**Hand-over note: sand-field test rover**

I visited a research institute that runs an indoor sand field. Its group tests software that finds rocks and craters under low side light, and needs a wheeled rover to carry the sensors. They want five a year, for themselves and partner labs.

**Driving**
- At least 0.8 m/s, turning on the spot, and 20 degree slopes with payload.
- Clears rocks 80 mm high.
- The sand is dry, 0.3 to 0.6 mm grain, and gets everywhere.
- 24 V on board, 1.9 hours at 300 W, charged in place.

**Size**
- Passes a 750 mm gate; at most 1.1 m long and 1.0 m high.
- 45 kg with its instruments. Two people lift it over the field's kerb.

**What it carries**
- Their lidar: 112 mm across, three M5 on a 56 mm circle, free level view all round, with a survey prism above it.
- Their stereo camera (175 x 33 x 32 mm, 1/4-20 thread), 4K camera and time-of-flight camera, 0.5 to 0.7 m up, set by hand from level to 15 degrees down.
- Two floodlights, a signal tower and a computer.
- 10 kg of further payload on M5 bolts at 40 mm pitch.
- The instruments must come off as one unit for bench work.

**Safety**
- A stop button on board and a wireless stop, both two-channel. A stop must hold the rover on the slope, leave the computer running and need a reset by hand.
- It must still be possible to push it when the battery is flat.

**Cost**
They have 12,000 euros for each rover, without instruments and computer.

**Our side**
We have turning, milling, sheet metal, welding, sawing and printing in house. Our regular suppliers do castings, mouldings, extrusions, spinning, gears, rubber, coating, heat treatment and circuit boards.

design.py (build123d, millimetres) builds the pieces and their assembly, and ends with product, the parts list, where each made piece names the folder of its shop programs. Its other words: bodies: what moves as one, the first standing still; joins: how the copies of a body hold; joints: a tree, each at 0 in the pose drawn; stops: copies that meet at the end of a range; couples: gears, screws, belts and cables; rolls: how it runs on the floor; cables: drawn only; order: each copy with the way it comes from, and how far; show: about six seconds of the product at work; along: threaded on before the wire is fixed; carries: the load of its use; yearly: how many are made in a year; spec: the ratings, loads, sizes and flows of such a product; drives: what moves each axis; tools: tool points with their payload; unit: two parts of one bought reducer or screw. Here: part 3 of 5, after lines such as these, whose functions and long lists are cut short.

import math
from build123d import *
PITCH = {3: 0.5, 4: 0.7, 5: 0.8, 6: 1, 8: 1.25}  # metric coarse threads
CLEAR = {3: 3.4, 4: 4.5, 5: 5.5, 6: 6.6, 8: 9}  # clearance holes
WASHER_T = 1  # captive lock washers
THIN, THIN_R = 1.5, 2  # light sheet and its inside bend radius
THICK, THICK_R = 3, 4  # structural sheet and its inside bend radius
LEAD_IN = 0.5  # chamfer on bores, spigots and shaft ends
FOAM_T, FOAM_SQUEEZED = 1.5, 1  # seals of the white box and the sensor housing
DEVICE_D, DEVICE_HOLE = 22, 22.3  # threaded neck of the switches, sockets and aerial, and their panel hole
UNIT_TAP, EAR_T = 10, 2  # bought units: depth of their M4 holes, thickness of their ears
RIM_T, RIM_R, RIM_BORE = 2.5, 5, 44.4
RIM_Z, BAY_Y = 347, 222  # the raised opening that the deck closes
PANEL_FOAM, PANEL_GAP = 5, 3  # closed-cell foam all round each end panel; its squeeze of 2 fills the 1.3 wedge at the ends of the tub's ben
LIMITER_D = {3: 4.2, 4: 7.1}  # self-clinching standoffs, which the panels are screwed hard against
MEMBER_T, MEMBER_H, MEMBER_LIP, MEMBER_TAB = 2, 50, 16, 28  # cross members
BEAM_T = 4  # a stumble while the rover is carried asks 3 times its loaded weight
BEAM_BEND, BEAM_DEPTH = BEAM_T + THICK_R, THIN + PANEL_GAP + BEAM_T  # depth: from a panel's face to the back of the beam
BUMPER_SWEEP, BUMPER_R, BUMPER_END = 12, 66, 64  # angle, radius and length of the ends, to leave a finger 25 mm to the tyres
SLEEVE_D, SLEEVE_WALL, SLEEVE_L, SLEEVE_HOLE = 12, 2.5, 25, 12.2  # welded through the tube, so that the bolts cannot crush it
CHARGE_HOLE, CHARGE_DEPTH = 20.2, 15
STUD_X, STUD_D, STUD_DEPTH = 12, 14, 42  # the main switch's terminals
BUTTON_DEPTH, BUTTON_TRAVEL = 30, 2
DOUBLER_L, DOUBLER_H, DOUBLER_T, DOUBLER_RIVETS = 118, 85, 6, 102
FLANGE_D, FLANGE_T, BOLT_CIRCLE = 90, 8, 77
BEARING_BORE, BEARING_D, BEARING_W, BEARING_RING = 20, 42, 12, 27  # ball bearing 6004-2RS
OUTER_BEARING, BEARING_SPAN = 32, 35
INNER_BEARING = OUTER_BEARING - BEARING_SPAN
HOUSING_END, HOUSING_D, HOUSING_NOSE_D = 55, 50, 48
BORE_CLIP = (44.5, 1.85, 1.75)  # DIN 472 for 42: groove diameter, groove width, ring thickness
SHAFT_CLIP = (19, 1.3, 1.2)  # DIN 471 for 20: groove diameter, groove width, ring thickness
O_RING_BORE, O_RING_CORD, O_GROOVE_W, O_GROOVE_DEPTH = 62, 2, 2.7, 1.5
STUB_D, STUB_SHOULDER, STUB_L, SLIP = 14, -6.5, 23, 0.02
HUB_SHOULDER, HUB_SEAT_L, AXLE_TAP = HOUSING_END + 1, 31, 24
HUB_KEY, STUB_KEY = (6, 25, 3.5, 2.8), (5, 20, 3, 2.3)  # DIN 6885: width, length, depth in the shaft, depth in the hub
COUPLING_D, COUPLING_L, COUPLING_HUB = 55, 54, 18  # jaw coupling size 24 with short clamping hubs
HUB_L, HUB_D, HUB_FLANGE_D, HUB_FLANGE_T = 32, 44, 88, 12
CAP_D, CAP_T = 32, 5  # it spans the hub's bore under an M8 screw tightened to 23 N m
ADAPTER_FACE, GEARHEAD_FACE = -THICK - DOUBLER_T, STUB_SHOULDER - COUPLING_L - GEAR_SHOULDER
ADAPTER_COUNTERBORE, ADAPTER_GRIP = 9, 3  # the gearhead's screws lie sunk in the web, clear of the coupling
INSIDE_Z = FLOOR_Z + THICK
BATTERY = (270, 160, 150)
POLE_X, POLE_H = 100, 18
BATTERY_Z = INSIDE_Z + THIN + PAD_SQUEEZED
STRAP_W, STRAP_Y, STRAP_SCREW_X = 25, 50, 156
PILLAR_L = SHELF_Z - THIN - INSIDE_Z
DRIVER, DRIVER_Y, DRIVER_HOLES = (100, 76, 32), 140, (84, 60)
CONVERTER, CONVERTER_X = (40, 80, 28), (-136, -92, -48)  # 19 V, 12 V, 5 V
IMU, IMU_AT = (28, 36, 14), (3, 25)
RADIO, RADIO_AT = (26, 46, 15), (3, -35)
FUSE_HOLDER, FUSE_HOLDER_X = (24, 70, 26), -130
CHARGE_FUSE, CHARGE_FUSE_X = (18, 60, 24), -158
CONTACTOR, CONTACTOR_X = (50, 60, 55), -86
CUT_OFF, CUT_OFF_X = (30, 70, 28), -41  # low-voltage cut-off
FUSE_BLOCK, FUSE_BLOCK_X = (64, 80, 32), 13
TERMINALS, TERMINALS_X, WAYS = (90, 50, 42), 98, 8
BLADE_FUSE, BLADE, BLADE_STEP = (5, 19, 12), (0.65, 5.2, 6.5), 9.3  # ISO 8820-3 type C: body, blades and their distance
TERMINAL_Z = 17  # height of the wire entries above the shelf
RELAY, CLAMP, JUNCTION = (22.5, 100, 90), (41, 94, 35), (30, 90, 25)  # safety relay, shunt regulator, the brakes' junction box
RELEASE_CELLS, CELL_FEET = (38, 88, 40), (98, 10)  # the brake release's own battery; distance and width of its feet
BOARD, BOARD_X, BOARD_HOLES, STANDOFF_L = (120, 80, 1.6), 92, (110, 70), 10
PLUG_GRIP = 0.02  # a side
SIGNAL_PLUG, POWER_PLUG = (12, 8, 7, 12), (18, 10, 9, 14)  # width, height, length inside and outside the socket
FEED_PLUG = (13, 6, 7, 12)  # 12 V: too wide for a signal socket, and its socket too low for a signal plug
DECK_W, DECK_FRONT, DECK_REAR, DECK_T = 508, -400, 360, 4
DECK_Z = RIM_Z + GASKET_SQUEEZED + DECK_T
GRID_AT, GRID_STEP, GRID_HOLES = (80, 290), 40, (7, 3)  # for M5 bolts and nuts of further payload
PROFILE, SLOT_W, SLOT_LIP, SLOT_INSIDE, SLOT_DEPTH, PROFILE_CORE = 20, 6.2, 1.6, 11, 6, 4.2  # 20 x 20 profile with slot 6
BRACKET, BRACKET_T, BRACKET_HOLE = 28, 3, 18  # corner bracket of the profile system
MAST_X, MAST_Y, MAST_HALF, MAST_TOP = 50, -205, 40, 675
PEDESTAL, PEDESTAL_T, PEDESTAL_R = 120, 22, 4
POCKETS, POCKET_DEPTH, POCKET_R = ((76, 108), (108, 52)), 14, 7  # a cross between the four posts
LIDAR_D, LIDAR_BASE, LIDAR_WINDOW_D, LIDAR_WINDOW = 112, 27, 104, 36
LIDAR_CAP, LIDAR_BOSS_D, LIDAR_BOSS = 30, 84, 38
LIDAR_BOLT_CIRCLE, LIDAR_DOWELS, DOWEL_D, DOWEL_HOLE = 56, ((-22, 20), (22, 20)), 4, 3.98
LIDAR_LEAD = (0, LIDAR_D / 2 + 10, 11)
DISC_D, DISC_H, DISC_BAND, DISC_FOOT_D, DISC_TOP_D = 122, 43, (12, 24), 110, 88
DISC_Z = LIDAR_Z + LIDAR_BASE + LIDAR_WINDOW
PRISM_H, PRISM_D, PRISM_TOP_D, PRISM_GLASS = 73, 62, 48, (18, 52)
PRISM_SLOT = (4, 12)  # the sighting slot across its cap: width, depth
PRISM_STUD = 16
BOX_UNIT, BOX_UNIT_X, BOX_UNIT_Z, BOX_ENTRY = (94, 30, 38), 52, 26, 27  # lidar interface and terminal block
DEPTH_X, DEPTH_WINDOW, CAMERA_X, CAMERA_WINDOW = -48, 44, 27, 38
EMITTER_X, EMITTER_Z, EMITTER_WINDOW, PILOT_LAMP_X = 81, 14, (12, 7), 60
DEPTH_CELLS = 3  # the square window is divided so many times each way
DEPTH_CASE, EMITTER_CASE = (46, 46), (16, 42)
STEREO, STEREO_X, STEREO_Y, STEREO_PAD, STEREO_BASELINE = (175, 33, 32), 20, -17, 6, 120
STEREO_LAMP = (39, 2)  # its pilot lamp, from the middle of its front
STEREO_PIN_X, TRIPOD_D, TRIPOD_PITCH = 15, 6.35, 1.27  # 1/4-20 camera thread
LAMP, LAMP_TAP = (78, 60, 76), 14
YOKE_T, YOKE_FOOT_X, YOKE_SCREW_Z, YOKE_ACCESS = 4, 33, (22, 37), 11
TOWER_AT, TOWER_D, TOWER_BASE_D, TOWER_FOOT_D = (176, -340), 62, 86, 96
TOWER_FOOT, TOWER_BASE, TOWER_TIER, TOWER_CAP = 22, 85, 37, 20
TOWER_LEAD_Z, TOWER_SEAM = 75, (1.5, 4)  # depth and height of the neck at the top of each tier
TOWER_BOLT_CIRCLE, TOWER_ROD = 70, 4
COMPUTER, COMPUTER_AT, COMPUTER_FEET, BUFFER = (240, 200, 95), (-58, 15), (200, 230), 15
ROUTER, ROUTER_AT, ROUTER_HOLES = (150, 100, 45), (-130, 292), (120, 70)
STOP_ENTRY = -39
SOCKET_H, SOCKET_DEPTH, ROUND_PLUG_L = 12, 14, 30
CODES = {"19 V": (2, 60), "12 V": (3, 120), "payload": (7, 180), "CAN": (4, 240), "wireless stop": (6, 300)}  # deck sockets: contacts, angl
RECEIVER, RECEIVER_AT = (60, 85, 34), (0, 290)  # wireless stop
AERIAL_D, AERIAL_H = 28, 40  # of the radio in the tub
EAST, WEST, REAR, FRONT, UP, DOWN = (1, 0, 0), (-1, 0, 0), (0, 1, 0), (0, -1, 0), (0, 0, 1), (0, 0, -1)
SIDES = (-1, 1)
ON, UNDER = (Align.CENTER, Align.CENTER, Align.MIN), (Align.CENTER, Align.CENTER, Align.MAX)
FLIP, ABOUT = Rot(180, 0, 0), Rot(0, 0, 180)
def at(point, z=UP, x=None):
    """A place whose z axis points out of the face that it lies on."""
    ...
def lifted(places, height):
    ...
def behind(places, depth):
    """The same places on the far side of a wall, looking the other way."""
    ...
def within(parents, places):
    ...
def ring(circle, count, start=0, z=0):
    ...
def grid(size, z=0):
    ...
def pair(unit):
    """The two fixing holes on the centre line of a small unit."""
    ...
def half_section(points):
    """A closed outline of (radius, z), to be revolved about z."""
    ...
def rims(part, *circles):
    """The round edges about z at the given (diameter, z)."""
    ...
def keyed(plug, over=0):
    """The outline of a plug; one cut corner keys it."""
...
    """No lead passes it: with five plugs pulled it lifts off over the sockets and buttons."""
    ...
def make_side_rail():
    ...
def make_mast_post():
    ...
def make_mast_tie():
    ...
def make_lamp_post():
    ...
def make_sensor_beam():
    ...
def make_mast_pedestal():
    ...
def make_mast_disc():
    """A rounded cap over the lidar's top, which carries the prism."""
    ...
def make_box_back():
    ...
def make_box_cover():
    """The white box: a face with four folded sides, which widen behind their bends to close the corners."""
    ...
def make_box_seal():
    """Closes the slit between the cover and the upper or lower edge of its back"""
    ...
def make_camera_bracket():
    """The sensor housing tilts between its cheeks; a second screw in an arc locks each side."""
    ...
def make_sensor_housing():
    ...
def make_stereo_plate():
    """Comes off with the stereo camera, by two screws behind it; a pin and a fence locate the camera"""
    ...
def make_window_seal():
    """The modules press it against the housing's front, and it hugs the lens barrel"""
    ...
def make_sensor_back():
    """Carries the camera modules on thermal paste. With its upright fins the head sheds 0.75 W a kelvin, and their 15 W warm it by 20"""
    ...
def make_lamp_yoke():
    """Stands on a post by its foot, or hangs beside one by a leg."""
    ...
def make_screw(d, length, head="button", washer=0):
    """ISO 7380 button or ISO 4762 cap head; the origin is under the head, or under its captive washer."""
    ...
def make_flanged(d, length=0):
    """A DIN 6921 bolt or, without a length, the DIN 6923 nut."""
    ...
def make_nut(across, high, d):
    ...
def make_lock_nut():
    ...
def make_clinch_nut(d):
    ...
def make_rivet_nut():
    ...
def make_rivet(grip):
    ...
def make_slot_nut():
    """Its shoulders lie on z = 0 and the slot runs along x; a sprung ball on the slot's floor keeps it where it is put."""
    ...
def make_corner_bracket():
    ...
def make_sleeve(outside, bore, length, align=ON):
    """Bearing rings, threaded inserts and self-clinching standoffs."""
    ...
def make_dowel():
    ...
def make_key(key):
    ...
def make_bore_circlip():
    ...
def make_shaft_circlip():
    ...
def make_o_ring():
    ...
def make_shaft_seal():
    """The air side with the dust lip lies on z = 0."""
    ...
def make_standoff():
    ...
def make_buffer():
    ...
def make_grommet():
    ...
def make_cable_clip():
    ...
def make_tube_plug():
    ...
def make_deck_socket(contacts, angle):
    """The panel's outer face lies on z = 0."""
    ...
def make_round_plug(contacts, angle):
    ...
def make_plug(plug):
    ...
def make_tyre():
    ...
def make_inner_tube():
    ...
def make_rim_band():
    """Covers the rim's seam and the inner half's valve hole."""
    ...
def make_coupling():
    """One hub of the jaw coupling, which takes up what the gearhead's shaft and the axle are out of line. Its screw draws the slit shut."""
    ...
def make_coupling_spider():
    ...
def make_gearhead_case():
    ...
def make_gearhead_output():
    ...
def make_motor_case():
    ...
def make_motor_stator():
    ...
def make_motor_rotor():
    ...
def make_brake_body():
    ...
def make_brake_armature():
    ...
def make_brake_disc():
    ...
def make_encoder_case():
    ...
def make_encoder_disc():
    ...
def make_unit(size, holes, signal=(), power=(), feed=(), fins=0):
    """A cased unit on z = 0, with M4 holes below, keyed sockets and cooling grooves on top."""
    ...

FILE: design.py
def make_computer():
    with BuildPart() as computer:
        Box(*COMPUTER, align=ON)
        fillet(computer.edges().filter_by(Axis.Y), 4)
        with Locations((0, 0, COMPUTER[2])):
            with GridLocations(12, 0, 18, 1):
                Box(7, COMPUTER[1], 16, align=UNDER, mode=Mode.SUBTRACT)  # between the cooling fins
        with BuildSketch():  # two mounting straps
            with GridLocations(COMPUTER_FEET[0], 0, 2, 1):
                SlotCenterToCenter(COMPUTER_FEET[1], 18, rotation=90)
        extrude(amount=EAR_T)
        with Locations(*grid(COMPUTER_FEET)):
            Hole(CLEAR[4] / 2, EAR_T)
        for place in COMPUTER_SOCKETS:
            extrude(Plane(place) * keyed(SIGNAL_PLUG), -SIGNAL_PLUG[2], mode=Mode.SUBTRACT)
        extrude(Plane(COMPUTER_POWER) * keyed(POWER_PLUG), -POWER_PLUG[2], mode=Mode.SUBTRACT)
    return computer.part


def make_battery():
    with BuildPart() as battery:
        Box(*BATTERY, align=ON)
        fillet(battery.edges(), 4)
        with Locations(*[(s * POLE_X, 0, BATTERY[2]) for s in SIDES]):
            Cylinder(12, POLE_H, align=ON)  # M6 poles under their boots
    return battery.part


def make_release_battery():
    """Its screws run into two feet outside the case, and cannot reach the cells."""
    with BuildPart() as battery:
        Box(*RELEASE_CELLS, align=ON)
        fillet(battery.edges().filter_by(Axis.Z), 4)
        with BuildSketch():
            SlotCenterToCenter(*CELL_FEET, rotation=90)
        extrude(amount=UNIT_TAP)
        with Locations(*CELL_HOLES):
            Hole(4 / 2, UNIT_TAP)
    return battery.part


def make_contactor():
    with BuildPart() as contactor:
        Box(*CONTACTOR[:2], TERMINAL_Z + 9, align=ON)
        fillet(contactor.edges().filter_by(Axis.Z), 3)
        Cylinder(CONTACTOR[0] / 2 - 3, CONTACTOR[2], align=ON)
        fillet(contactor.edges().group_by(Axis.Z)[-1], 3)
        with Locations(*pair(CONTACTOR)):
            Hole(4 / 2, UNIT_TAP)
    return contactor.part


def make_fuse_block():
    with BuildPart() as block:
        Box(*FUSE_BLOCK[:2], FUSE_BLOCK[2] - 8, align=ON)
        fillet(block.edges().filter_by(Axis.Z), 3)
        with GridLocations(28, 18, 2, 3):
            Box(19, 5, FUSE_BLOCK[2], align=ON)  # blade fuses
        with Locations(*pair(FUSE_BLOCK)):
            Hole(4 / 2, UNIT_TAP)
    return block.part

def make_terminals(size, holes, fuses=()):
    with BuildPart() as block:
        Box(*size, align=ON)
        with Locations((0, 0, size[2])):
            with GridLocations(size[0] / WAYS, 0, WAYS - 1, 1):
                Box(1, size[1], 6, align=UNDER, mode=Mode.SUBTRACT)
            with GridLocations(size[0] / WAYS, size[1] / 2, WAYS, 2):
                Hole(2.5, 5)  # clamping screws, sunk
        with Locations(*holes):
            Hole(4 / 2, UNIT_TAP)
        if fuses:
            with Locations(*within(fuses, BLADES)):
                Box(BLADE[0] - 2 * PLUG_GRIP, BLADE[1] - 2 * PLUG_GRIP, BLADE[2] + 1, align=UNDER, mode=Mode.SUBTRACT)
    return block.part


def make_blade_fuse():
    with BuildPart() as fuse:
        Box(*BLADE_FUSE, align=ON)
        chamfer(fuse.edges().group_by(Axis.Z)[-1], LEAD_IN)
        with Locations(*BLADES):
            Box(*BLADE, align=UNDER)
    return fuse.part


def make_switch_body():
    """The panel's outer face lies on z = 0."""
    with BuildPart() as body:
        with Locations((0, 0, -THIN)):
            Cylinder(44 / 2, 32, align=UNDER)
            Cylinder(DEVICE_D / 2, 14 + THIN, align=ON)
            with GridLocations(2 * STUD_X, 0, 2, 1):
                Cylinder(STUD_D / 2, STUD_DEPTH, align=UNDER)  # M8 studs under their boots
        with Locations((0, 0, 14)):
            Hole(12.1 / 2, 14)
        with Locations((0, 0, 2.9)):  # a bayonet: the key comes out only when the switch is off
            Cylinder(8.2, 3.2, align=ON, mode=Mode.SUBTRACT)
            Box(3.4, 8.2, 12, align=(Align.CENTER, Align.MIN, Align.MIN), mode=Mode.SUBTRACT)
    return body.part


def make_switch_key():
    with BuildPart() as key:
        Cylinder(12 / 2, 20, align=ON)
        with Locations((0, 0, 3)):
            Box(7.8, 3, 3, align=(Align.MIN, Align.CENTER, Align.MIN))  # lug
        with BuildSketch(Plane.XY.offset(15)):
            SlotOverall(46, 9)
        extrude(amount=15)
        fillet(key.edges().group_by(Axis.Z)[-1], 2)
    return key.part


def make_charge_socket():
    """Its three female contacts lie deep in the insulator, out of a finger's or a key's reach."""
    with BuildPart() as socket:
        Cylinder(20 / 2, 11, align=ON)
        Cylinder(20 / 2, CHARGE_DEPTH, align=UNDER)
        with Locations((0, 0, -THIN)):
            Cylinder(24 / 2, 2.5, align=UNDER)
        with Locations(*ring(9, 3, 90, 11)):
            Hole(2.5 / 2, 12)
        with Locations((0, -7, 11)):
            Box(2, 2, 10, align=UNDER, mode=Mode.SUBTRACT)  # keyway
    return socket.part


def make_charge_cap():
    with BuildPart() as cap:
        with Locations((0, 0, 3)):
            Cylinder(24 / 2, 10, align=ON)
        chamfer(cap.edges().group_by(Axis.Z)[-1], 1)
        Hole(20 / 2, 11)
    return cap.part


def make_aerial():
    with BuildPart() as aerial:
        Cylinder(AERIAL_D / 2, AERIAL_H, align=ON)
        fillet(rims(aerial.part, (AERIAL_D, AERIAL_H)), 8)
        Cylinder(DEVICE_D / 2, SOCKET_DEPTH, align=UNDER)
    return aerial.part


def make_button_body():
    """A sealed push button; the panel's outer face lies on z = 0."""
    with BuildPart() as body:
        Cylinder(26 / 2, 3, align=ON)
        chamfer(rims(body.part, (26, 3)), 1.5)
        Cylinder(DEVICE_D / 2, BUTTON_DEPTH, align=UNDER)
        with Locations((0, 0, 3)):
            Hole(16.2 / 2, 8 + BUTTON_TRAVEL)
    return body.part


def make_button_head():
    with BuildPart() as head:
        with Locations((0, 0, 6)):
            Cylinder(16 / 2, 11, align=UNDER)
        fillet(rims(head.part, (16, 6)), 1)
    return head.part


def make_stop_body():
    with BuildPart() as body:
        Cylinder(29.5 / 2, 11, align=ON)
        fillet(body.edges().group_by(Axis.Z)[-1], 1.2)
        Cylinder(22 / 2, 13, align=UNDER)
        with Locations((0, 0, 11)):
            Hole(9.17, 6)  # the head's stem slides here
    return body.part


def make_stop_head():
    with BuildPart() as head:
        with Locations((0, 0, 20)):
            Cylinder(40 / 2, 19, align=ON)
        fillet(head.edges().group_by(Axis.Z)[-1], 9.5)
        fillet(head.edges().group_by(Axis.Z)[0], 1.5)
        with Locations((0, 0, 10.2)):
            Cylinder(9.02, 26, align=ON)
        with BuildSketch(Plane.XY.offset(39)):  # arrows that show the way to release it
            for a in (0, 120, 240):
                SlotArc(CenterArc((0, 0), 7.6, a, 60), 1.4)
                with Locations(Rot(0, 0, a) * Pos(7.6, 0) * Rot(0, 0, 30)):
                    RegularPolygon(2.8, 3)
        extrude(amount=-0.7, mode=Mode.SUBTRACT)
    return head.part


def make_stop_nut():
    with BuildPart() as nut:
        with Locations((0, 0, -MEMBER_T)):
            Cylinder(29 / 2, 6, align=UNDER)
            with PolarLocations(29 / 2, 12):
                Cylinder(1.45, 6, align=UNDER, mode=Mode.SUBTRACT)
        Hole(22 / 2, 8)
    return nut.part


def make_stop_contacts():
    with BuildPart() as contacts:
        with Locations((0, 0, -13)):
            Box(29.5, 29.5, 6, align=UNDER)
        fillet(contacts.edges().filter_by(Axis.Z), 2)
        with Locations((0, 0, -19)):
            with GridLocations(10, 0, 2, 1):
                Box(9.7, 38, 28, align=UNDER)
        with Locations(*grid((10, 38), STOP_ENTRY)):
            Box(4.5, 12, 4.5, mode=Mode.SUBTRACT)  # wire entries
        with Locations(*grid((10, 28), -47)):
            Hole(3.25, 3)
        with Locations(*grid((10, 28), -44.8)):
            Cylinder(5.5 / 2, 2.4)  # terminal screws, sunk
        with Locations(*grid((10, 28), -46)):
            Box(5.5, 1, 1.6, mode=Mode.SUBTRACT)
    return contacts.part


def make_stop_receiver():
    with BuildPart() as receiver:
        Box(*RECEIVER, align=ON)
        fillet(receiver.edges().filter_by(Axis.Z), 8)
        with BuildSketch():
            SlotCenterToCenter(2 * GRID_STEP, 16)
        extrude(amount=EAR_T)
        with Locations(*RECEIVER_SEATS):
            Hole(CLEAR[5] / 2, EAR_T)
        with Locations((0, -25, RECEIVER[2])):
            Cylinder(5, 45, align=ON)  # aerial
    return receiver.part


def make_lidar_base():
    with BuildPart() as base:
        Cylinder(LIDAR_D / 2, LIDAR_BASE, align=ON)
        chamfer(base.edges().filter_by(GeomType.CIRCLE), 1.5)
        with Locations(at(LIDAR_LEAD, REAR)):
            Cylinder(8, 14, align=UNDER)
        with Locations(*LIDAR_HOLES):
            Hole(5 / 2, 10)  # M5
        with Locations(*LIDAR_DOWELS):
            Hole(DOWEL_D / 2 + 0.03, 6)
    return base.part


def make_lidar_window():
    with BuildPart() as window:
        with Locations((0, 0, LIDAR_BASE)):
            Cylinder(LIDAR_WINDOW_D / 2, LIDAR_WINDOW, align=ON)
    return window.part


def make_lidar_top():
    with BuildPart() as top:
        Cylinder(LIDAR_WINDOW_D / 2, LIDAR_CAP, align=ON)
        Cylinder(LIDAR_BOSS_D / 2, LIDAR_BOSS, align=ON)
        chamfer(rims(top.part, (LIDAR_WINDOW_D, LIDAR_CAP), (LIDAR_BOSS_D, LIDAR_BOSS)), 1)
        with Locations((0, 0, LIDAR_BOSS)):
            Hole(8 / 2, PRISM_STUD)  # M8
    return top.part


def make_prism_body():
    low, high = PRISM_GLASS
    with BuildPart() as body:
        revolve(half_section([(0, -PRISM_STUD), (4, -PRISM_STUD), (4, 0), (20, 0), (20, 6), (PRISM_D / 2, low - 4), (PRISM_D / 2, low), (6, low),
                              (6, high), (PRISM_TOP_D / 2 + 2, high), (PRISM_TOP_D / 2, PRISM_H), (0, PRISM_H)]), Axis.Z)
        fillet(rims(body.part, (PRISM_TOP_D, PRISM_H)), 16)
        with Locations((0, 0, PRISM_H)):
            Box(PRISM_SLOT[0], PRISM_D, PRISM_SLOT[1], align=UNDER, mode=Mode.SUBTRACT)
    return body.part


def make_prism_glass():
    low, high = PRISM_GLASS
    with BuildPart() as glass:
        for z, d in ((low, PRISM_D), (high, PRISM_TOP_D + 2)):
            with BuildSketch(Plane.XY.offset(z)):
                RegularPolygon(d / 2, 6)
        loft(ruled=True)
        Hole(6, high)
    return glass.part


def make_depth_module():
    with BuildPart() as module:
        Box(*DEPTH_CASE, MODULE_L - FOAM_SQUEEZED, align=ON)
        fillet(module.edges().filter_by(Axis.Z), 2)
        with Locations(*MODULE_HOLES):
            Hole(4 / 2, UNIT_TAP)
        for place, plug in ((DEPTH_SUPPLY, FEED_PLUG), (DEPTH_SOCKET, SIGNAL_PLUG)):
            extrude(Plane(place) * keyed(plug), -plug[2], mode=Mode.SUBTRACT)
    return module.part


def make_depth_filter():
    side = DEPTH_WINDOW - 1
    with BuildPart() as pane:
        with BuildSketch(Plane.XY.offset(MODULE_L - FOAM_SQUEEZED)):
            RectangleRounded(side, side, 2)
        extrude(amount=2 + FOAM_SQUEEZED)
        with BuildSketch(Plane.XY.offset(MODULE_L + 2)):  # the lines between its cells
            for turn in (0, 90):
                with Locations(Rot(0, 0, turn)):
                    with GridLocations(side / DEPTH_CELLS, 0, DEPTH_CELLS - 1, 1):
                        Rectangle(1.5, side)
        extrude(amount=-0.8, mode=Mode.SUBTRACT)
    return pane.part


def make_camera_body():
    with BuildPart() as body:
        Box(40, 40, 28, align=ON)
        fillet(body.edges().filter_by(Axis.Z), 3)
        Cylinder(CAMERA_WINDOW / 2 - 0.5, MODULE_L + 3.5, align=ON)
        with Locations((0, 0, MODULE_L + 3.5)):
            Hole(CAMERA_WINDOW / 2 - 4, 4)
        with Locations(*MODULE_HOLES):
            Hole(4 / 2, UNIT_TAP)
        extrude(Plane(CAMERA_SOCKET) * keyed(SIGNAL_PLUG), -SIGNAL_PLUG[2], mode=Mode.SUBTRACT)
    return body.part


def make_camera_lens():
    r, z = CAMERA_WINDOW / 2 - 4, MODULE_L - 0.5
    with BuildPart() as lens:
        with BuildSketch(Plane.XZ):
            with BuildLine():
                Polyline((0, z + 3.5), (0, z), (r, z), (r, z + 1))
                TangentArc((0, z + 3.5), (r, z + 1), tangent=(1, 0))
            make_face()
        revolve(axis=Axis.Z)
    return lens.part


def make_emitter():
    with BuildPart() as emitter:
        Box(*EMITTER_CASE, MODULE_L - FOAM_SQUEEZED, align=ON)
        with BuildSketch():
            with Locations(*[(0, j * EMITTER_Z) for j in SIDES]):
                RectangleRounded(EMITTER_WINDOW[0] - 1, EMITTER_WINDOW[1] - 1, 1)
        extrude(amount=MODULE_L + 2)
        with Locations(*MODULE_HOLES):
            Hole(4 / 2, UNIT_TAP)
    return emitter.part


def stereo_face():
    """The stereo camera's dark front, inside its bright rim."""
    with BuildSketch(Plane.XZ.offset(STEREO[1] / 2)) as face:
        with Locations((0, STEREO[2] / 2)):
            SlotOverall(STEREO[0] - 8, STEREO[2] - 8)
    return face.sketch


def make_stereo_body():
    with BuildPart() as body:
        with BuildSketch(Plane.XZ):
            with Locations((0, STEREO[2] / 2)):
                SlotOverall(STEREO[0], STEREO[2])
        extrude(amount=STEREO[1] / 2, both=True)
        fillet(body.faces().filter_by(Axis.Y).edges(), 1.5)
        extrude(stereo_face(), 3, dir=REAR, mode=Mode.SUBTRACT)
        Hole(TRIPOD_D / 2, 9)
        with Locations((STEREO_PIN_X, 0)):
            Hole(4.4 / 2, 4)
        extrude(Plane(STEREO_SOCKET) * keyed(SIGNAL_PLUG), -SIGNAL_PLUG[2], mode=Mode.SUBTRACT)
    return body.part


def make_stereo_front():
    with BuildPart() as front:
        extrude(stereo_face(), 3, dir=REAR)
        with Locations(*[at((s * STEREO_BASELINE / 2, -STEREO[1] / 2, STEREO[2] / 2), FRONT) for s in SIDES]):
            CounterBoreHole(4, 8.5, 0.8, 2)  # the two lenses
        with Locations(at((STEREO_LAMP[0], -STEREO[1] / 2, STEREO[2] / 2 + STEREO_LAMP[1]), FRONT)):
            Hole(3 / 2, 1)
    return front.part


def make_lamp_body():
    """The origin lies on the tilt axis."""
    w, deep, h = LAMP
    with BuildPart() as body:
        with BuildSketch(Plane.XZ):
            RectangleRounded(w, h, 12)
        extrude(amount=deep / 2, both=True)
        with BuildSketch(Plane.XZ.offset(deep / 2)):
            RectangleRounded(w - 10, h - 10, 8)
        extrude(amount=-5, mode=Mode.SUBTRACT)
        with Locations(*[(s * x, deep / 2, 0) for s in SIDES for x in (8, 16, 24, 32)]):
            Box(4.5, 36, h, mode=Mode.SUBTRACT)  # between the cooling fins
        with Locations(*LAMP_PIVOTS):
            Cylinder(10, 8, align=UNDER)
            Hole(6 / 2, LAMP_TAP)  # M6
    return body.part


def make_lamp_lens():
    w, deep, h = LAMP
    with BuildPart() as lens:
        with BuildSketch(Plane.XZ.offset(deep / 2 - 5)):
            RectangleRounded(w - 10, h - 10, 8)
        extrude(amount=4)
        with Locations(*[at((i * 15, 1 - deep / 2, j * 15), FRONT) for i in SIDES for j in SIDES]):
            Cone(5, 13, 2.5, align=UNDER, mode=Mode.SUBTRACT)  # the four reflectors
    return lens.part


def make_tower_base():
    with BuildPart() as base:
        Cylinder(TOWER_FOOT_D / 2, TOWER_FOOT, align=ON)
        Cylinder(TOWER_BASE_D / 2, TOWER_BASE, align=ON)
        fillet(rims(base.part, (TOWER_FOOT_D, TOWER_FOOT), (TOWER_BASE_D, TOWER_BASE)), 3)
        with Locations(*TOWER_HOLES, (0, 0, TOWER_BASE)):
            Hole(4 / 2, UNIT_TAP)
    return base.part


def make_tower_tier():
    with BuildPart() as tier:
        Cylinder(TOWER_D / 2, TOWER_TIER - TOWER_SEAM[1], align=ON)
        fillet(tier.edges().filter_by(GeomType.CIRCLE), 0.8)
        Cylinder(TOWER_D / 2 - TOWER_SEAM[0], TOWER_TIER, align=ON)
        Hole(TOWER_ROD / 2 + 0.05)
    return tier.part


def make_tower_cap():
    """Its rod runs down through the tiers into the base."""
    with BuildPart() as cap:
        Cylinder(TOWER_D / 2, TOWER_CAP, align=ON)
        fillet(rims(cap.part, (TOWER_D, TOWER_CAP)), 3)
        Cylinder(TOWER_ROD / 2, 3 * TOWER_TIER + 8, align=UNDER)
    return cap.part


# ---------------------------------------------------------------- assembly
def slot_nuts(seats):
    return lifted(seats, -SLOT_LIP)


CAM_HOLES = within([HEAD], within(MODULES, MODULE_HOLES))
GUSSET_SEATS = within(GUSSETS, [BRACKET_FOOT, BRACKET_BACK])
POST_SEATS = within([DECK], within(LAMP_BRACKETS, [BRACKET_BACK]))
POST_FEET = within([DECK], within(LAMP_BRACKETS, [BRACKET_FOOT]))
LEG_SEATS = within(YOKES[:1], YOKE_SEATS)
RAIL_SEATS = within([DECK], RAIL_SCREWS)
STOP_PLACE, TOWER_PLACE, ROUTER_PLACE = DEVICES["stop button"], DECK * TOWER, DECK * Pos(*ROUTER_AT)
BUTTONS = {"reset": DEVICES["reset"], "brake release": RELEASE_PLACE}
COUPLINGS = within(DRIVES, COUPLING_HUBS)
DRIVER_POWER_PLUGS, DRIVER_SIGNAL_PLUGS = within(DRIVERS, DRIVER_POWER), within(DRIVERS, DRIVER_SIGNAL)
COMPUTER_PLUGS, ROUTER_PLUGS = within([COMPUTER_PLACE], COMPUTER_SOCKETS), within([ROUTER_PLACE], ROUTER_SOCKETS)
INTERFACE_PLUGS = within([BOX * BOX_UNITS[0]], INTERFACE_SOCKETS)
CAMERA_PLUGS = within([HEAD], [MODULES[0] * DEPTH_SOCKET, MODULES[1] * CAMERA_SOCKET, STEREO_PLACE * STEREO_SOCKET])
FEED_PLUGS = within([BOX * BOX_UNITS[0]], INTERFACE_FEEDS) + [HEAD * MODULES[0] * DEPTH_SUPPLY]
FASTENERS = {  # name: places, with z along the screw and out of its head
    "Member rivet": within(ENDS, MEMBER_RIVETS),
    "Beam rivet": within(ENDS, BEAM_RIVETS),
    "Doubler rivet": within(DRIVES, DOUBLER_HOLES),
    "Panel nut": PANEL_NUTS,
    "Panel screw": within(ENDS, PANEL_SCREWS),
    "Frame nut": lifted(FRAME_SCREWS, -THIN - BEAM_DEPTH),
    "Frame screw": FRAME_SCREWS,
    "Bumper nut": behind(BUMPER_POSTS, BEAM_DEPTH),
    "Bumper bolt": lifted(BUMPER_POSTS, POST_L + SLEEVE_L),
    "Clamp screw": within(COUPLINGS, [PINCH_SCREW]),
    "Keeper screw": within(DRIVES, KEEPER_HOLES),
    "Gearhead screw": lifted(within(GEARMOTORS, GEAR_HOLES), ADAPTER_GRIP),
    "Housing bolt": lifted(within(DRIVES, HOUSING_HOLES), FLANGE_T),
    "Hub screw": lifted(DRIVES, HUB_SHOULDER + HUB_L + CAP_T),
    "Rim bolt": behind(within(WHEELS, RIM_HOLES), RIM_T),
    "Rim nut": lifted(within(WHEELS, RIM_HOLES), RIM_T),
    "Wheel bolt": lifted(within(WHEELS, WHEEL_HOLES), RIM_T),
    "Strap nut": behind(STRAP_SCREWS, THIN + 2 * THICK),
    "Strap screw": STRAP_SCREWS,
    "Pillar screw": behind(PILLARS, THICK),
    "Shelf screw": lifted(PILLARS, PILLAR_L + THIN),
    "Driver screw": behind(within(DRIVERS, grid(DRIVER_HOLES)), THICK),
    "Floor screw": behind(FLOOR_HOLES, THICK),
    "Control screw": behind(within([CONTROL_SHELF], CONTROL_HOLES), THIN),
    "Power screw": behind(within([POWER_SHELF], POWER_HOLES), THIN),
    "Standoff screw": behind(within([CONTROL_SHELF], BOARD_POSTS), THIN),
    "Board screw": lifted(within([CONTROL_SHELF], BOARD_POSTS), STANDOFF_L + BOARD[2]),
    "Deck nut": lifted(DECK_SCREWS, RIM_Z),
    "Deck screw": lifted(DECK_SCREWS, DECK_Z),
    "Rail screw": lifted(RAIL_SEATS, DECK_T),
    "Post screw": behind(lifted(MAST_FEET + LAMP_FEET, DECK_Z), DECK_T),
    "Gusset screw": lifted(GUSSET_SEATS + POST_SEATS, BRACKET_T),
    "Tie screw": TIE_SEATS,
    "Foot nut": behind(POST_FEET, DECK_T),
    "Foot screw": lifted(POST_FEET, BRACKET_T),
    "Pedestal screw": within([LIDAR_PLACE], MAST_HOLES),
    "Spare screw": within([PEDESTAL_PLACE], SPARE_HOLES),
    "Lidar screw": behind(within([LIDAR_PLACE], LIDAR_HOLES), PEDESTAL_T - POCKET_DEPTH),
    "Box nut": behind(within([BOX], BOX_SCREWS), 2 * THIN),
    "Cover screw": within([BOX], BOX_SCREWS),
    "Back screw": lifted(within([BOX], BACK_SEATS), THIN),
    "Box unit screw": behind(within([BOX], within(BOX_UNITS, BOX_UNIT_HOLES)), THIN),
    "Beam screw": lifted(BEAM_SEATS, PROFILE - SLOT_DEPTH),
    "Bracket screw": lifted(within([HEAD], CRADLE_SEATS), THICK),
    "Tilt insert": within([HEAD], HEAD_PIVOTS),
    "Tilt screw": lifted(within([HEAD], HEAD_PIVOTS), THICK),
    "Corner insert": within([HEAD], HEAD_CORNERS),
    "Corner screw": lifted(within([HEAD], HEAD_CORNERS), THICK),
    "Module screw": behind(CAM_HOLES, THICK),
    "Camera screw": behind([HEAD * STEREO_PLACE], STEREO_PAD),
    "Plate insert": lifted(within([HEAD * STEREO_PLACE], PLATE_HOLES), -STEREO_PAD),
    "Plate screw": within([HEAD * STEREO_PLACE], PLATE_HOLES),
    "Yoke screw": lifted(LEG_SEATS, YOKE_T),
    "Yoke foot screw": [YOKES[1] * Pos(YOKE_FOOT_X, 0, YOKE_T)],
    "Lamp screw": lifted(within(LAMPS, LAMP_PIVOTS), YOKE_T),
    "Tower screw": behind(within([TOWER_PLACE], TOWER_HOLES), DECK_T),
    "Router screw": behind(within([ROUTER_PLACE], grid(ROUTER_HOLES)), DECK_T),
    "Buffer screw": behind(lifted(BUFFERS, DECK_Z), DECK_T),
    "Computer screw": lifted(BUFFERS, DECK_Z + BUFFER + EAR_T),
    "Receiver screw": lifted(within([RECEIVER_PLACE], RECEIVER_SEATS), EAR_T),
    "Receiver nut": behind(within([RECEIVER_PLACE], RECEIVER_SEATS), DECK_T),
    "Clip screw": lifted(CLIP_SEATS, EAR_T),
    "Bumper plug": within(BUMPERS, [at((x, y, 0), Vector(s, 0, 0).rotate(Axis.Z, s * BUMPER_SWEEP)) for s, (x, y) in zip(SIDES, bumper_line()[::3])]),
    "Driver power plug": DRIVER_POWER_PLUGS,
    "Driver signal plug": DRIVER_SIGNAL_PLUGS,
    "Computer power plug": [COMPUTER_PLACE * COMPUTER_POWER],
    "Data plug": COMPUTER_PLUGS + ROUTER_PLUGS + CAMERA_PLUGS,
    "Interface plug": INTERFACE_PLUGS,
    "Supply plug": FEED_PLUGS,
}


def fitted(name, piece):
    return [place * piece for place in FASTENERS[name]]


def spread(places, piece):
    return [place * piece for place in places]


if __name__ == "__main__":
    m3x6, m4x8, m4x10, m4x12 = make_screw(3, 6), make_screw(4, 8), make_screw(4, 10), make_screw(4, 12)
    m5x8, m5x10, m5x12, m5x16 = make_screw(5, 8), make_screw(5, 10), make_screw(5, 12), make_screw(5, 16)
    m5x8_washer, m5x10_washer, m5x12_washer, m5x20_washer = (make_screw(5, length, washer=WASHER_T) for length in (8, 10, 12, 20))
    m3x10, m4_clinch, m5_clinch, slot_nut = make_screw(3, 10), make_clinch_nut(4), make_clinch_nut(5), make_slot_nut()
    signal_plug, power_plug, tier, stub_key = make_plug(SIGNAL_PLUG), make_plug(POWER_PLUG), make_tower_tier(), make_key(STUB_KEY)
    converter, bracket, device_nut = make_unit(CONVERTER, pair(CONVERTER), fins=5), make_corner_bracket(), make_nut(27, 3, DEVICE_D)
    blade_fuse, bearings = make_blade_fuse(), within(DRIVES, [Pos(0, 0, OUTER_BEARING), Pos(0, 0, INNER_BEARING)])
    assembly = Compound(children=[
        Location() * make_tub(),  # Tub-1
        *spread(within(ENDS, [MEMBER_PLACE]), make_cross_member()),  # Cross member
        *spread(within(ENDS, [STRIP_PLACE]), make_panel_seal()),  # Panel seal
        *spread(within(ENDS, SIDE_SEALS), make_side_seal()),  # Side seal
        *spread(within(ENDS, [FLOOR_SEAL_PLACE]), make_floor_seal()),  # Floor seal
        *spread(behind(BUMPER_POSTS, THIN), make_post_seal()),  # Post seal
        *spread(within(ENDS, [BEAM_PLACE]), make_bumper_beam()),  # Bumper beam
        Location() * make_nose_panel(),  # Nose panel-1
        ABOUT * make_rear_panel(),  # Rear panel-1
        BADGE_PLACE * make_badge(),  # Badge-1
        FRAME_PLACE * make_plate_frame(),  # Plate frame-1
        *spread(BUMPER_POSTS, make_bumper_post()),  # Bumper post
        *spread(BUMPERS, make_bumper()),  # Bumper
        *spread(lifted(BUMPER_POSTS, POST_L), make_bumper_sleeve()),  # Bumper sleeve
        *fitted("Bumper plug", make_tube_plug()),  # Bumper plug
        *fitted("Member rivet", make_rivet(THICK + MEMBER_T)),  # Member rivet
        *fitted("Beam rivet", make_rivet(THICK + BEAM_T)),  # Beam rivet
        *fitted("Panel nut", make_sleeve(LIMITER_D[4], 4, THICK + PANEL_GAP)),  # Panel nut
        *fitted("Panel screw", m4x8),  # Panel screw
        *fitted("Frame nut", make_sleeve(LIMITER_D[3], 3, BEAM_T + PANEL_GAP)),  # Frame nut
        *fitted("Frame screw", m3x10),  # Frame screw
        *fitted("Bumper nut", make_clinch_nut(6)),  # Bumper nut
        *fitted("Bumper bolt", make_screw(6, 85, "cap")),  # Bumper bolt

        *spread(lifted(DRIVES, ADAPTER_FACE), make_wall_doubler()),  # Wall doubler
        *fitted("Doubler rivet", make_rivet(THICK + DOUBLER_T)),  # Doubler rivet
        *spread(DRIVES, make_bearing_housing()),  # Bearing housing

        *spread(lifted(DRIVES, O_GROOVE_DEPTH / 2), make_o_ring()),  # Flange O-ring
        *spread(bearings, make_sleeve(BEARING_D, BEARING_RING + 0.1, BEARING_W)),  # Bearing outer ring
        *spread(bearings, make_sleeve(BEARING_RING, BEARING_BORE, BEARING_W)),  # Bearing inner ring
        *spread(lifted(DRIVES, OUTER_BEARING - BORE_CLIP[2]), make_bore_circlip()),  # Bore circlip
        *spread(DRIVES, make_axle()),  # Axle
        *spread(lifted(DRIVES, INNER_BEARING + BEARING_W), make_bearing_spacer()),  # Bearing spacer
        *spread(lifted(DRIVES, INNER_BEARING - SHAFT_CLIP[2]), make_shaft_circlip()),  # Shaft circlip
        *spread(behind(DRIVES, 1 - HOUSING_END), make_shaft_seal()),  # Shaft seal
        *spread(within(DRIVES, [HUB_KEY_SEAT]), make_key(HUB_KEY)),  # Hub key
        *spread(within(DRIVES, [STUB_KEY_SEAT]), stub_key),  # Axle key
        *spread(within(GEARMOTORS, [GEAR_KEY_SEAT]), stub_key),  # Gearhead key
        *spread(COUPLINGS, make_coupling()),  # Coupling
        *spread(lifted(DRIVES, STUB_SHOULDER - COUPLING_L / 2), make_coupling_spider()),  # Coupling spider
        *fitted("Clamp screw", make_screw(6, 20, "cap")),  # Clamp screw
        *spread(lifted(DRIVES, ADAPTER_FACE), make_motor_adapter()),  # Motor adapter
        *fitted("Gearhead screw", make_screw(5, 10, "cap")),  # Gearhead screw
        *fitted("Keeper screw", make_screw(4, 16)),  # Keeper screw
        *fitted("Housing bolt", make_screw(6, 30, "cap")),  # Housing bolt
        *spread(GEARMOTORS, make_gearhead_case()),  # Gearhead case
        *spread(GEARMOTORS, make_gearhead_output()),  # Gearhead output
        *spread(GEARMOTORS, make_motor_case()),  # Motor case
        *spread(GEARMOTORS, make_motor_stator()),  # Motor stator
        *spread(GEARMOTORS, make_motor_rotor()),  # Motor rotor
        *spread(GEARMOTORS, make_brake_body()),  # Brake body
        *spread(GEARMOTORS, make_brake_armature()),  # Brake armature
        *spread(GEARMOTORS, make_brake_disc()),  # Brake disc
        *spread(GEARMOTORS, make_encoder_case()),  # Encoder case
        *spread(GEARMOTORS, make_encoder_disc()),  # Encoder disc
        *spread(lifted(DRIVES, HUB_SHOULDER), make_hub()),  # Hub
        *spread(lifted(DRIVES, HUB_SHOULDER + HUB_L), make_hub_cap()),  # Hub cap
        *fitted("Hub screw", make_screw(8, 25, "cap")),  # Hub screw
        *spread(within(WHEELS, [FLIP, Location()]), make_rim_half()),  # Rim half
        *spread(WHEELS, make_tyre()),  # Tyre
        *spread(WHEELS, make_inner_tube()),  # Inner tube
        *spread(WHEELS, make_rim_band()),  # Rim band
        *fitted("Rim bolt", make_flanged(6, 12)),  # Rim bolt
        *fitted("Rim nut", make_flanged(6)),  # Rim nut
        *fitted("Wheel bolt", make_flanged(8, 16)),  # Wheel bolt

        Pos(0, 0, INSIDE_Z) * make_battery_tray(),  # Battery tray-1
        Pos(0, 0, INSIDE_Z + THIN) * make_battery_pad(),  # Battery pad-1
        Pos(0, 0, BATTERY_Z) * make_battery(),  # Battery-1
        *spread([Pos(0, f * STRAP_Y, INSIDE_Z + THIN) for f in SIDES], make_battery_strap()),  # Battery strap
        *fitted("Strap nut", m5_clinch),  # Strap nut
        *fitted("Strap screw", m5x12_washer),  # Strap screw
        *spread(DRIVERS, make_unit(DRIVER, grid(DRIVER_HOLES), DRIVER_SIGNAL, DRIVER_POWER)),  # Motor driver
        *fitted("Driver screw", m4x10),  # Driver screw
        *fitted("Driver power plug", power_plug),  # Driver power plug
        *fitted("Driver signal plug", signal_plug),  # Driver signal plug
        RELAY_PLACE * make_unit(RELAY, pair(RELAY)),  # Safety relay-1
        CLAMP_PLACE * make_unit(CLAMP, pair(CLAMP)),  # Shunt regulator-1
        JUNCTION_PLACE * make_unit(JUNCTION, pair(JUNCTION)),  # Brake junction-1
        CELLS_PLACE * make_release_battery(),  # Release battery-1
        *fitted("Floor screw", m4x10),  # Floor screw
        *spread(PILLARS, make_pillar()),  # Pillar
        *fitted("Pillar screw", m5x12_washer),  # Pillar screw
        *fitted("Shelf screw", m5x12),  # Shelf screw
        CONTROL_SHELF * make_control_shelf(),  # Control shelf-1
        CONTROL_SHELF * CONVERTERS[0] * converter,  # Computer converter-1
        CONTROL_SHELF * CONVERTERS[1] * converter,  # Lidar converter-1
        CONTROL_SHELF * CONVERTERS[2] * converter,  # Radio converter-1
        CONTROL_SHELF * Pos(*IMU_AT) * make_unit(IMU, pair(IMU)),  # Inertial unit-1
        CONTROL_SHELF * Pos(*RADIO_AT) * make_unit(RADIO, pair(RADIO)),  # Radio receiver-1
        *fitted("Control screw", m4x10),  # Control screw
        *spread(within([CONTROL_SHELF], BOARD_POSTS), make_standoff()),  # Standoff
        BOARD_PLACE * make_control_board(),  # Control board-1
        *fitted("Standoff screw", m3x6),  # Standoff screw
        *fitted("Board screw", m3x6),  # Board screw
        POWER_SHELF * make_power_shelf(),  # Power shelf-1
        POWER_SHELF * Pos(CHARGE_FUSE_X, 0) * make_unit(CHARGE_FUSE, pair(CHARGE_FUSE)),  # Charge fuse-1
        POWER_SHELF * Pos(FUSE_HOLDER_X, 0) * make_unit(FUSE_HOLDER, pair(FUSE_HOLDER)),  # Main fuse-1
        POWER_SHELF * Pos(CONTACTOR_X, 0) * make_contactor(),  # Contactor-1
        POWER_SHELF * Pos(CUT_OFF_X, 0) * make_unit(CUT_OFF, pair(CUT_OFF)),  # Low-voltage cut-off-1
        POWER_SHELF * Pos(FUSE_BLOCK_X, 0) * make_fuse_block(),  # Fuse block-1
        POWER_SHELF * Pos(TERMINALS_X, 0) * make_terminals(TERMINALS, pair(TERMINALS), FUSE_SEATS),  # Terminal rail-1
        *spread(DRIVE_FUSES[:2], blade_fuse),  # Driver fuse
        DRIVE_FUSES[2] * blade_fuse,  # Regulator fuse-1
        *fitted("Power screw", m4x10),  # Power screw
        SWITCH_PLACE * make_switch_body(),  # Main switch-1
        SWITCH_PLACE * make_switch_key(),  # Main switch key-1
        SWITCH_PLACE * make_nut(27, 5, DEVICE_D),  # Main switch nut-1
        CHARGE_PLACE * make_charge_socket(),  # Charge socket-1
        CHARGE_PLACE * make_nut(23, 2, 20),  # Charge socket nut-1
        CHARGE_PLACE * make_charge_cap(),  # Charge socket cap-1
        *spread(BUTTONS.values(), make_button_body()),  # Push button
        *spread(BUTTONS.values(), make_button_head()),  # Push button head
        *spread(behind([DEVICES["reset"]], MEMBER_T) + behind([RELEASE_PLACE], THIN), device_nut),  # Push button nut
        STOP_PLACE * make_stop_body(),  # Stop button-1
        STOP_PLACE * make_stop_head(),  # Stop button head-1
        STOP_PLACE * make_stop_nut(),  # Stop button nut-1
        STOP_PLACE * make_stop_contacts(),  # Stop button contacts-1
        DEVICES["aerial"] * make_aerial(),  # Aerial-1
        behind([DEVICES["aerial"]], MEMBER_T)[0] * device_nut,  # Aerial nut-1
        DECK_SOCKETS["19 V"] * make_deck_socket(*CODES["19 V"]),  # Deck socket 19 V-1
        DECK_SOCKETS["12 V"] * make_deck_socket(*CODES["12 V"]),  # Deck socket 12 V-1
        DECK_SOCKETS["payload"] * make_deck_socket(*CODES["payload"]),  # Deck socket payload-1
        DECK_SOCKETS["CAN"] * make_deck_socket(*CODES["CAN"]),  # Deck socket CAN-1
        DECK_SOCKETS["wireless stop"] * make_deck_socket(*CODES["wireless stop"]),  # Deck socket wireless stop-1
        *spread(behind(DECK_SOCKETS.values(), MEMBER_T), device_nut),  # Deck socket nut
        DECK_PLUGS["19 V"] * make_round_plug(*CODES["19 V"]),  # Deck plug 19 V-1
        DECK_PLUGS["12 V"] * make_round_plug(*CODES["12 V"]),  # Deck plug 12 V-1
        DECK_PLUGS["payload"] * make_round_plug(*CODES["payload"]),  # Deck plug payload-1
        DECK_PLUGS["CAN"] * make_round_plug(*CODES["CAN"]),  # Deck plug CAN-1
        DECK_PLUGS["wireless stop"] * make_round_plug(*CODES["wireless stop"]),  # Deck plug wireless stop-1

        Pos(0, 0, RIM_Z) * make_deck_gasket(),  # Deck gasket-1
        DECK * make_deck(),  # Deck-1
        *fitted("Deck nut", make_rivet_nut()),  # Deck nut
        *fitted("Deck screw", make_screw(5, 18)),  # Deck screw
        *spread(RAILS, make_side_rail()),  # Side rail
        *spread(slot_nuts(RAIL_SEATS), slot_nut),  # Rail nut
        *fitted("Rail screw", m5x10_washer),  # Rail screw
        *spread(lifted(MAST_FEET, DECK_Z), make_mast_post()),  # Mast post
        *spread(lifted(LAMP_FEET, DECK_Z), make_lamp_post()),  # Lamp post
        *fitted("Post screw", m5x16),  # Post screw
        *spread(TIES, make_mast_tie()),  # Mast tie
        *spread(slot_nuts(TIE_SEATS), slot_nut),  # Tie nut
        *fitted("Tie screw", make_screw(5, 6, washer=WASHER_T)),  # Tie screw
        *spread(GUSSETS + within([DECK], LAMP_BRACKETS), bracket),  # Corner bracket
        *spread(slot_nuts(GUSSET_SEATS + POST_SEATS), slot_nut),  # Gusset nut
        *fitted("Gusset screw", m5x8),  # Gusset screw
        *fitted("Foot nut", m5_clinch),  # Foot nut
        *fitted("Foot screw", m5x10),  # Foot screw
        PEDESTAL_PLACE * make_mast_pedestal(),  # Mast pedestal-1
        *fitted("Pedestal screw", make_screw(5, 35, "cap")),  # Pedestal screw
        *fitted("Spare screw", make_screw(5, 6)),  # Spare screw
        *spread([LIDAR_PLACE * Pos(*p, POCKET_DEPTH - PEDESTAL_T) for p in LIDAR_DOWELS], make_dowel()),  # Lidar dowel
        LIDAR_PLACE * make_lidar_base(),  # Lidar base-1
        LIDAR_PLACE * make_lidar_window(),  # Lidar window-1
        Pos(0, MAST_Y, DISC_Z) * make_lidar_top(),  # Lidar top-1
        *fitted("Lidar screw", make_screw(5, 16, "cap")),  # Lidar screw
        Pos(0, MAST_Y, DISC_Z) * make_mast_disc(),  # Mast disc-1
        Pos(0, MAST_Y, DISC_Z + DISC_H) * make_prism_body(),  # Prism body-1
        Pos(0, MAST_Y, DISC_Z + DISC_H) * make_prism_glass(),  # Prism glass-1

        BOX * make_box_back(),  # Box back-1
        BOX * make_box_cover(),  # Box cover-1
        *spread(within([BOX], BOX_SEALS), make_box_seal()),  # Box seal
        *fitted("Box nut", m4_clinch),  # Box nut
        *fitted("Cover screw", m4x8),  # Cover screw
        *spread(slot_nuts(within([BOX], BACK_SEATS)), slot_nut),  # Back nut
        *fitted("Back screw", m5x8_washer),  # Back screw
        *spread(within([BOX], GROMMETS), make_grommet()),  # Grommet
        BOX * BOX_UNITS[0] * make_unit(BOX_UNIT, BOX_UNIT_HOLES, INTERFACE_SOCKETS, feed=INTERFACE_FEEDS),  # Lidar interface-1
        BOX * BOX_UNITS[1] * make_terminals(BOX_UNIT, BOX_UNIT_HOLES),  # Lamp terminals-1
        *fitted("Box unit screw", m4x10),  # Box unit screw
        *fitted("Interface plug", signal_plug),  # Interface plug
        *fitted("Supply plug", make_plug(FEED_PLUG)),  # Supply plug
        SENSOR_BEAM * make_sensor_beam(),  # Sensor beam-1
        *spread(slot_nuts(BEAM_SEATS), slot_nut),  # Beam nut
        *fitted("Beam screw", m5x20_washer),  # Beam screw
        HEAD * make_camera_bracket(),  # Camera bracket-1
        *spread(slot_nuts(within([HEAD], CRADLE_SEATS)), slot_nut),  # Bracket nut
        *fitted("Bracket screw", m5x8),  # Bracket screw
        HEAD * make_sensor_housing(),  # Sensor housing-1
        HEAD * HEAD_BACK_FACE * make_sensor_back(),  # Sensor back-1
        HEAD * HEAD_INSIDE * make_window_seal(),  # Window seal-1
        *fitted("Tilt insert", make_sleeve(6, 5, 8, UNDER)),  # Tilt insert
        *fitted("Tilt screw", make_flanged(5, 10)),  # Tilt screw
        *fitted("Corner insert", make_sleeve(4, 3, 6, UNDER)),  # Corner insert
        *fitted("Corner screw", make_screw(3, 8)),  # Corner screw
        HEAD * MODULES[0] * make_depth_module(),  # Depth module-1
        HEAD * MODULES[0] * make_depth_filter(),  # Depth filter-1
        HEAD * MODULES[1] * make_camera_body(),  # Colour camera-1
        HEAD * MODULES[1] * make_camera_lens(),  # Camera lens-1
        *spread(within([HEAD], MODULES[2:]), make_emitter()),  # Infrared emitter
        *fitted("Module screw", m4x10),  # Module screw
        HEAD * STEREO_PLACE * make_stereo_body(),  # Stereo camera-1
        HEAD * STEREO_PLACE * make_stereo_front(),  # Stereo camera front-1
        *fitted("Camera screw", make_screw(TRIPOD_D, 2 * TRIPOD_D, "cap")),  # Camera screw
        HEAD * STEREO_PLACE * make_stereo_plate(),  # Stereo plate-1
        *fitted("Plate insert", make_sleeve(5, 4, 6, UNDER)),  # Plate insert
        *fitted("Plate screw", m4x12),  # Plate screw

        *spread(YOKES, make_lamp_yoke()),  # Lamp yoke
        *spread(slot_nuts(LEG_SEATS), slot_nut),  # Yoke nut
        *fitted("Yoke screw", m5x10_washer),  # Yoke screw
        *fitted("Yoke foot screw", m5x16),  # Yoke foot screw
        *spread(LAMPS, make_lamp_body()),  # Floodlight
        *spread(LAMPS, make_lamp_lens()),  # Floodlight lens
        *fitted("Lamp screw", make_flanged(6, 16)),  # Lamp screw
        TOWER_PLACE * make_tower_base(),  # Tower base-1
        TOWER_PLACE * Pos(0, 0, TOWER_BASE) * tier,  # Green tier-1
        TOWER_PLACE * Pos(0, 0, TOWER_BASE + TOWER_TIER) * tier,  # Amber tier-1
        TOWER_PLACE * Pos(0, 0, TOWER_BASE + 2 * TOWER_TIER) * tier,  # Red tier-1
        TOWER_PLACE * Pos(0, 0, TOWER_BASE + 3 * TOWER_TIER) * make_tower_cap(),  # Tower cap-1
        *fitted("Tower screw", m4x12),  # Tower screw
        *spread(lifted(BUFFERS, DECK_Z), make_buffer()),  # Rubber buffer
        *fitted("Buffer screw", m4x8),  # Buffer screw
        COMPUTER_PLACE * make_computer(),  # Computer-1
        *fitted("Computer screw", make_screw(4, 6)),  # Computer screw
        *fitted("Computer power plug", power_plug),  # Computer power plug
        *fitted("Data plug", signal_plug),  # Data plug
        ROUTER_PLACE * make_unit(ROUTER, grid(ROUTER_HOLES), ROUTER_SOCKETS, fins=9),  # Router-1
        *fitted("Router screw", m4x12),  # Router screw
        RECEIVER_PLACE * make_stop_receiver(),  # Wireless stop-1
        *fitted("Receiver screw", make_screw(5, 14)),  # Receiver screw
        *fitted("Receiver nut", make_lock_nut()),  # Receiver nut
        *spread(CLIPS, make_cable_clip()),  # Cable clip
        *spread(slot_nuts(CLIP_SEATS), slot_nut),  # Clip nut
        *fitted("Clip screw", m5x8_washer),  # Clip screw
    ])


# ---------------------------------------------------------------- product
def made(name, material, finish):
    return {name: {"folder": name.lower().replace(" ", "_"), "material": material, "finish": finish}}


def bought(what, material, finish, grams, threads=(), **more):
    return {"bought": what, "material": material, "finish": finish, "grams": grams, **({"threads": list(threads)} if threads else {}), **more}


def standard(what, *names, **more):
    return {name: {"bought": what, **more} for name in names}


def thread(d, start, end, male=False, pitch=None, place=Location()):
    """A thread along the z axis of a place."""
    return {"male": male, "d": d, "pitch": pitch or PITCH[d], "from": list((place * Pos(0, 0, start)).position), "to": list((place * Pos(0, 0, end)).position)}


def tapped(places, d=4, depth=UNIT_TAP):
    return [thread(d, 0, depth, place=p) for p in places]


def with_washer(length, grams):
    return bought(f"button head screw M5 x {length} with captive lock washer", "steel", "zinc steel", grams, [thread(5, 0, WASHER_T - length, True)])


ALLOY, BAR, EXTRUDED = "aluminium 5052-H32", "aluminium 6061-T6", "aluminium 6063-T6"
BLACK, WHITE, BRIGHT, DARK = "#1c1b21 paint", "#f2f2f4 paint", "aluminium", "#232228 paint"
BLACK_ANODISED, GREY_ANODISED = "#232228 anodised aluminium", "#77777d anodised aluminium"
GEARMOTOR = "brushless motor 24 V 150 W 3000 rpm with winding thermistor, planetary gearbox 50:1, spring-applied brake 0.8 N m and 1024-line encoder"
COUPLING = "backlash-free jaw coupling size 24, 55 x 54, aluminium clamping hubs bored 14 with keyway, spider 98 Shore A, 60 N m rated, 120 N m peak"
TYRE = "pneumatic tyre 12 x 4.00-6 with inner tube, valve TR87 and rim band, block tread, 2 bar, 300 x 100, 120 kg"
LIDAR, PRISM = "32-channel spinning lidar 12 V 13 W", "360 degree survey prism with M8 stud"
STEREO_CAMERA, DEPTH_CAMERA, COLOUR_CAMERA = "stereo camera, 120 mm baseline, USB 3", "time-of-flight camera module 12 V 8 W, USB 3", "4K camera with lens, USB 3"
FLOODLIGHT, TOWER_LIGHT = "LED floodlight 24 V 18 W", "LED signal tower 24 V 3 W, red, amber and green"
MAIN_SWITCH, CHARGE = "battery master switch 100 A 48 V with key", "round charge socket 20 mm, 3 shrouded female contacts, 10 A, with dust cap"
AERIAL, BUTTON = "low-profile aerial 2.4 GHz with M22 stud and coaxial lead", "sealed push button 22 mm, momentary, 2 changeover contacts, break before make, 32 V 5 A"
STOP = "emergency stop button 22 mm, 40 mm head, twist release, 2 NC"
SLOT_NUT = bought("T-nut with sprung ball for profile 20, slot 6, M5, steel", "mild steel", "zinc steel", 2, [thread(5, 1.3, -3.1)])
FINE_NUT = [thread(DEVICE_D, 0, 3, pitch=1)]
SIGNAL, POWER = bought("keyed signal plug", "PA6", "#d9d9d2 plastic", 2), bought("keyed power plug 30 A", "PA6", "#e0b020 plastic", 6)
KEY_5 = bought("parallel key DIN6885 A 5 x 5 x 20, steel C45", "steel C45", "bright steel", 3.7)

PIECES = {
    **made("Tub", ALLOY, BLACK), **made("Cross member", ALLOY, BLACK), **made("Bumper beam", ALLOY, BRIGHT),
    **made("Nose panel", ALLOY, WHITE), **made("Rear panel", ALLOY, WHITE), **made("Badge", "ABS", "#35304a plastic"), **made("Plate frame", ALLOY, DARK),
    **made("Bumper", "structural steel S355", "#2b2635 paint"), **made("Bumper sleeve", "mild steel S235", "#2b2635 paint"), **made("Bumper post", BAR, BLACK_ANODISED),
    **made("Wall doubler", ALLOY, BRIGHT), **made("Bearing housing", BAR, BRIGHT), **made("Axle", "steel C45", "bright steel"),
    **made("Bearing spacer", BAR, BRIGHT),
    **made("Motor adapter", BAR, BRIGHT), **made("Hub", BAR, BRIGHT), **made("Hub cap", "alloy steel 42CrMo4", "zinc steel"), **made("Rim half", ALLOY, BLACK_ANODISED),
    **made("Battery tray", ALLOY, BRIGHT), **made("Battery pad", "foam", "black foam"), **made("Battery strap", ALLOY, BRIGHT), **made("Pillar", BAR, BRIGHT),
    **made("Control shelf", ALLOY, BRIGHT), **made("Power shelf", ALLOY, BRIGHT), **made("Control board", "FR4", "green plastic"),
    **made("Panel seal", "foam", "black foam"), **made("Deck gasket", "foam", "black foam"), **made("Deck", ALLOY, BLACK_ANODISED),
    **made("Side rail", EXTRUDED, GREY_ANODISED), **made("Mast post", EXTRUDED, GREY_ANODISED), **made("Mast tie", EXTRUDED, GREY_ANODISED),
    **made("Lamp post", EXTRUDED, GREY_ANODISED), **made("Sensor beam", EXTRUDED, BLACK_ANODISED), **made("Mast pedestal", BAR, BRIGHT), **made("Mast disc", BAR, BRIGHT),
    **made("Box back", ALLOY, BRIGHT), **made("Box cover", ALLOY, WHITE), **made("Camera bracket", ALLOY, BRIGHT),
    **made("Sensor housing", "PA12", "#26282d plastic"), **made("Sensor back", BAR, BLACK_ANODISED), **made("Lamp yoke", ALLOY, BRIGHT),
    **made("Stereo plate", "PA12", "#26282d plastic"), **made("Window seal", "foam", "black foam"), **made("Box seal", "foam", "black foam"),
    **made("Side seal", "foam", "black foam"), **made("Floor seal", "foam", "black foam"), **made("Post seal", "foam", "black foam"),

    **standard("RIVET 4x5", "Member rivet"), **standard("RIVET 4x7", "Beam rivet"), **standard("RIVET 4x9", "Doubler rivet"),
    "Frame nut": bought("self-clinching standoff M3 x 7, through thread, steel", "zinc steel", "zinc steel", 0.4, [thread(3, 0, BEAM_T + PANEL_GAP)]),
    **standard("STANDOFF M4x6", "Panel nut"),
    **standard("CLINCH M4", "Box nut"), **standard("CLINCH M5", "Strap nut", "Foot nut"), **standard("CLINCH M6", "Bumper nut"),
    **standard("ISO7380 M3x6", "Standoff screw", "Board screw"), **standard("ISO7380 M3x8", "Corner screw"), **standard("ISO7380 M3x10", "Frame screw"),
    **standard("ISO7380 M4x6", "Computer screw"), **standard("ISO7380 M4x8", "Panel screw", "Cover screw", "Buffer screw"),
    **standard("ISO7380 M4x10", "Driver screw", "Floor screw", "Control screw", "Power screw", "Box unit screw", "Module screw"),
    **standard("ISO7380 M4x12", "Tower screw", "Router screw", "Plate screw"), **standard("ISO7380 M4x16", "Keeper screw"),
    **standard("ISO7380 M5x8", "Gusset screw", "Bracket screw"), **standard("ISO7380 M5x14", "Receiver screw"), **standard("ISO7040 M5", "Receiver nut"),
    **standard("ISO7380 M5x6", "Spare screw", finish="zinc steel"), **standard("ISO7380 M5x10", "Foot screw"), **standard("ISO7380 M5x12", "Shelf screw"),
    **standard("ISO7380 M5x16", "Post screw", "Yoke foot screw"), **standard("ISO7380 M5x18", "Deck screw"),
    **standard("ISO4762 M5x10", "Gearhead screw"), **standard("ISO4762 M5x16", "Lidar screw"),
    **standard("ISO4762 M5x35", "Pedestal screw", finish="zinc steel"), **standard("ISO4762 M6x30", "Housing bolt"),
    **standard("ISO4762 M6x85", "Bumper bolt", finish="zinc steel"), **standard("ISO4762 M8x25", "Hub screw"), **standard("ISO4762 M6x20", "Clamp screw"),
    "Back screw": with_washer(8, 2.6), "Clip screw": with_washer(8, 2.6), "Rail screw": with_washer(10, 2.9), "Yoke screw": with_washer(10, 2.9),
    "Strap screw": with_washer(12, 3.1), "Pillar screw": with_washer(12, 3.1), "Beam screw": with_washer(20, 4.2), "Tie screw": with_washer(6, 2.3),
    "Tilt screw": bought("hex flange bolt M5 x 10 with nylon thread lock patch, class 8.8, zinc plated, DIN 6921", "steel, class 8.8", "zinc steel", 4.3, [thread(5, -1.6, -10, True)]),
    "Lamp screw": bought("hex flange bolt M6 x 16 with nylon thread lock patch, class 8.8, zinc plated, DIN 6921", "steel, class 8.8", "zinc steel", 8.2, [thread(6, -2, -16, True)]),
    "Rim bolt": bought("hex flange bolt M6 x 12, class 8.8, zinc plated, DIN 6921", "steel, class 8.8", "zinc steel", 7.5, [thread(6, -2, -12, True)]),
    "Rim nut": bought("serrated flange nut M6, class 8, zinc plated, DIN 6923", "steel, class 8", "zinc steel", 3.8, [thread(6, 0, 6)]),
    "Wheel bolt": bought("hex flange bolt M8 x 16, class 8.8, zinc plated, DIN 6921", "steel, class 8.8", "zinc steel", 15.9, [thread(8, -2.5, -16, True)]),
    **standard("ISO2338 4x12", "Lidar dowel"), **standard("INSERT M5x8", "Tilt insert"), **standard("INSERT M4x6", "Plate insert"), **standard("INSERT M3x6", "Corner insert"),
    **standard("BEARING 6004", "Bearing outer ring", "Bearing inner ring"), **standard("ORING 62x2", "Flange O-ring"),
    **{name: SLOT_NUT for name in ("Rail nut", "Gusset nut", "Back nut", "Beam nut", "Bracket nut", "Yoke nut", "Clip nut", "Tie nut")},
    **{name: SIGNAL for name in ("Driver signal plug", "Data plug", "Interface plug")}, "Driver power plug": POWER, "Computer power plug": {**POWER, "finish": "black plastic"},
    "Supply plug": bought("keyed supply plug, 2 contacts, 12 V 5 A", "PA6", "black plastic", 2),
    "Deck nut": bought("blind rivet nut M5, flat head, sheet 0.5-3, steel", "zinc steel", "zinc steel", 2, [thread(5, -6.5, -12)]),
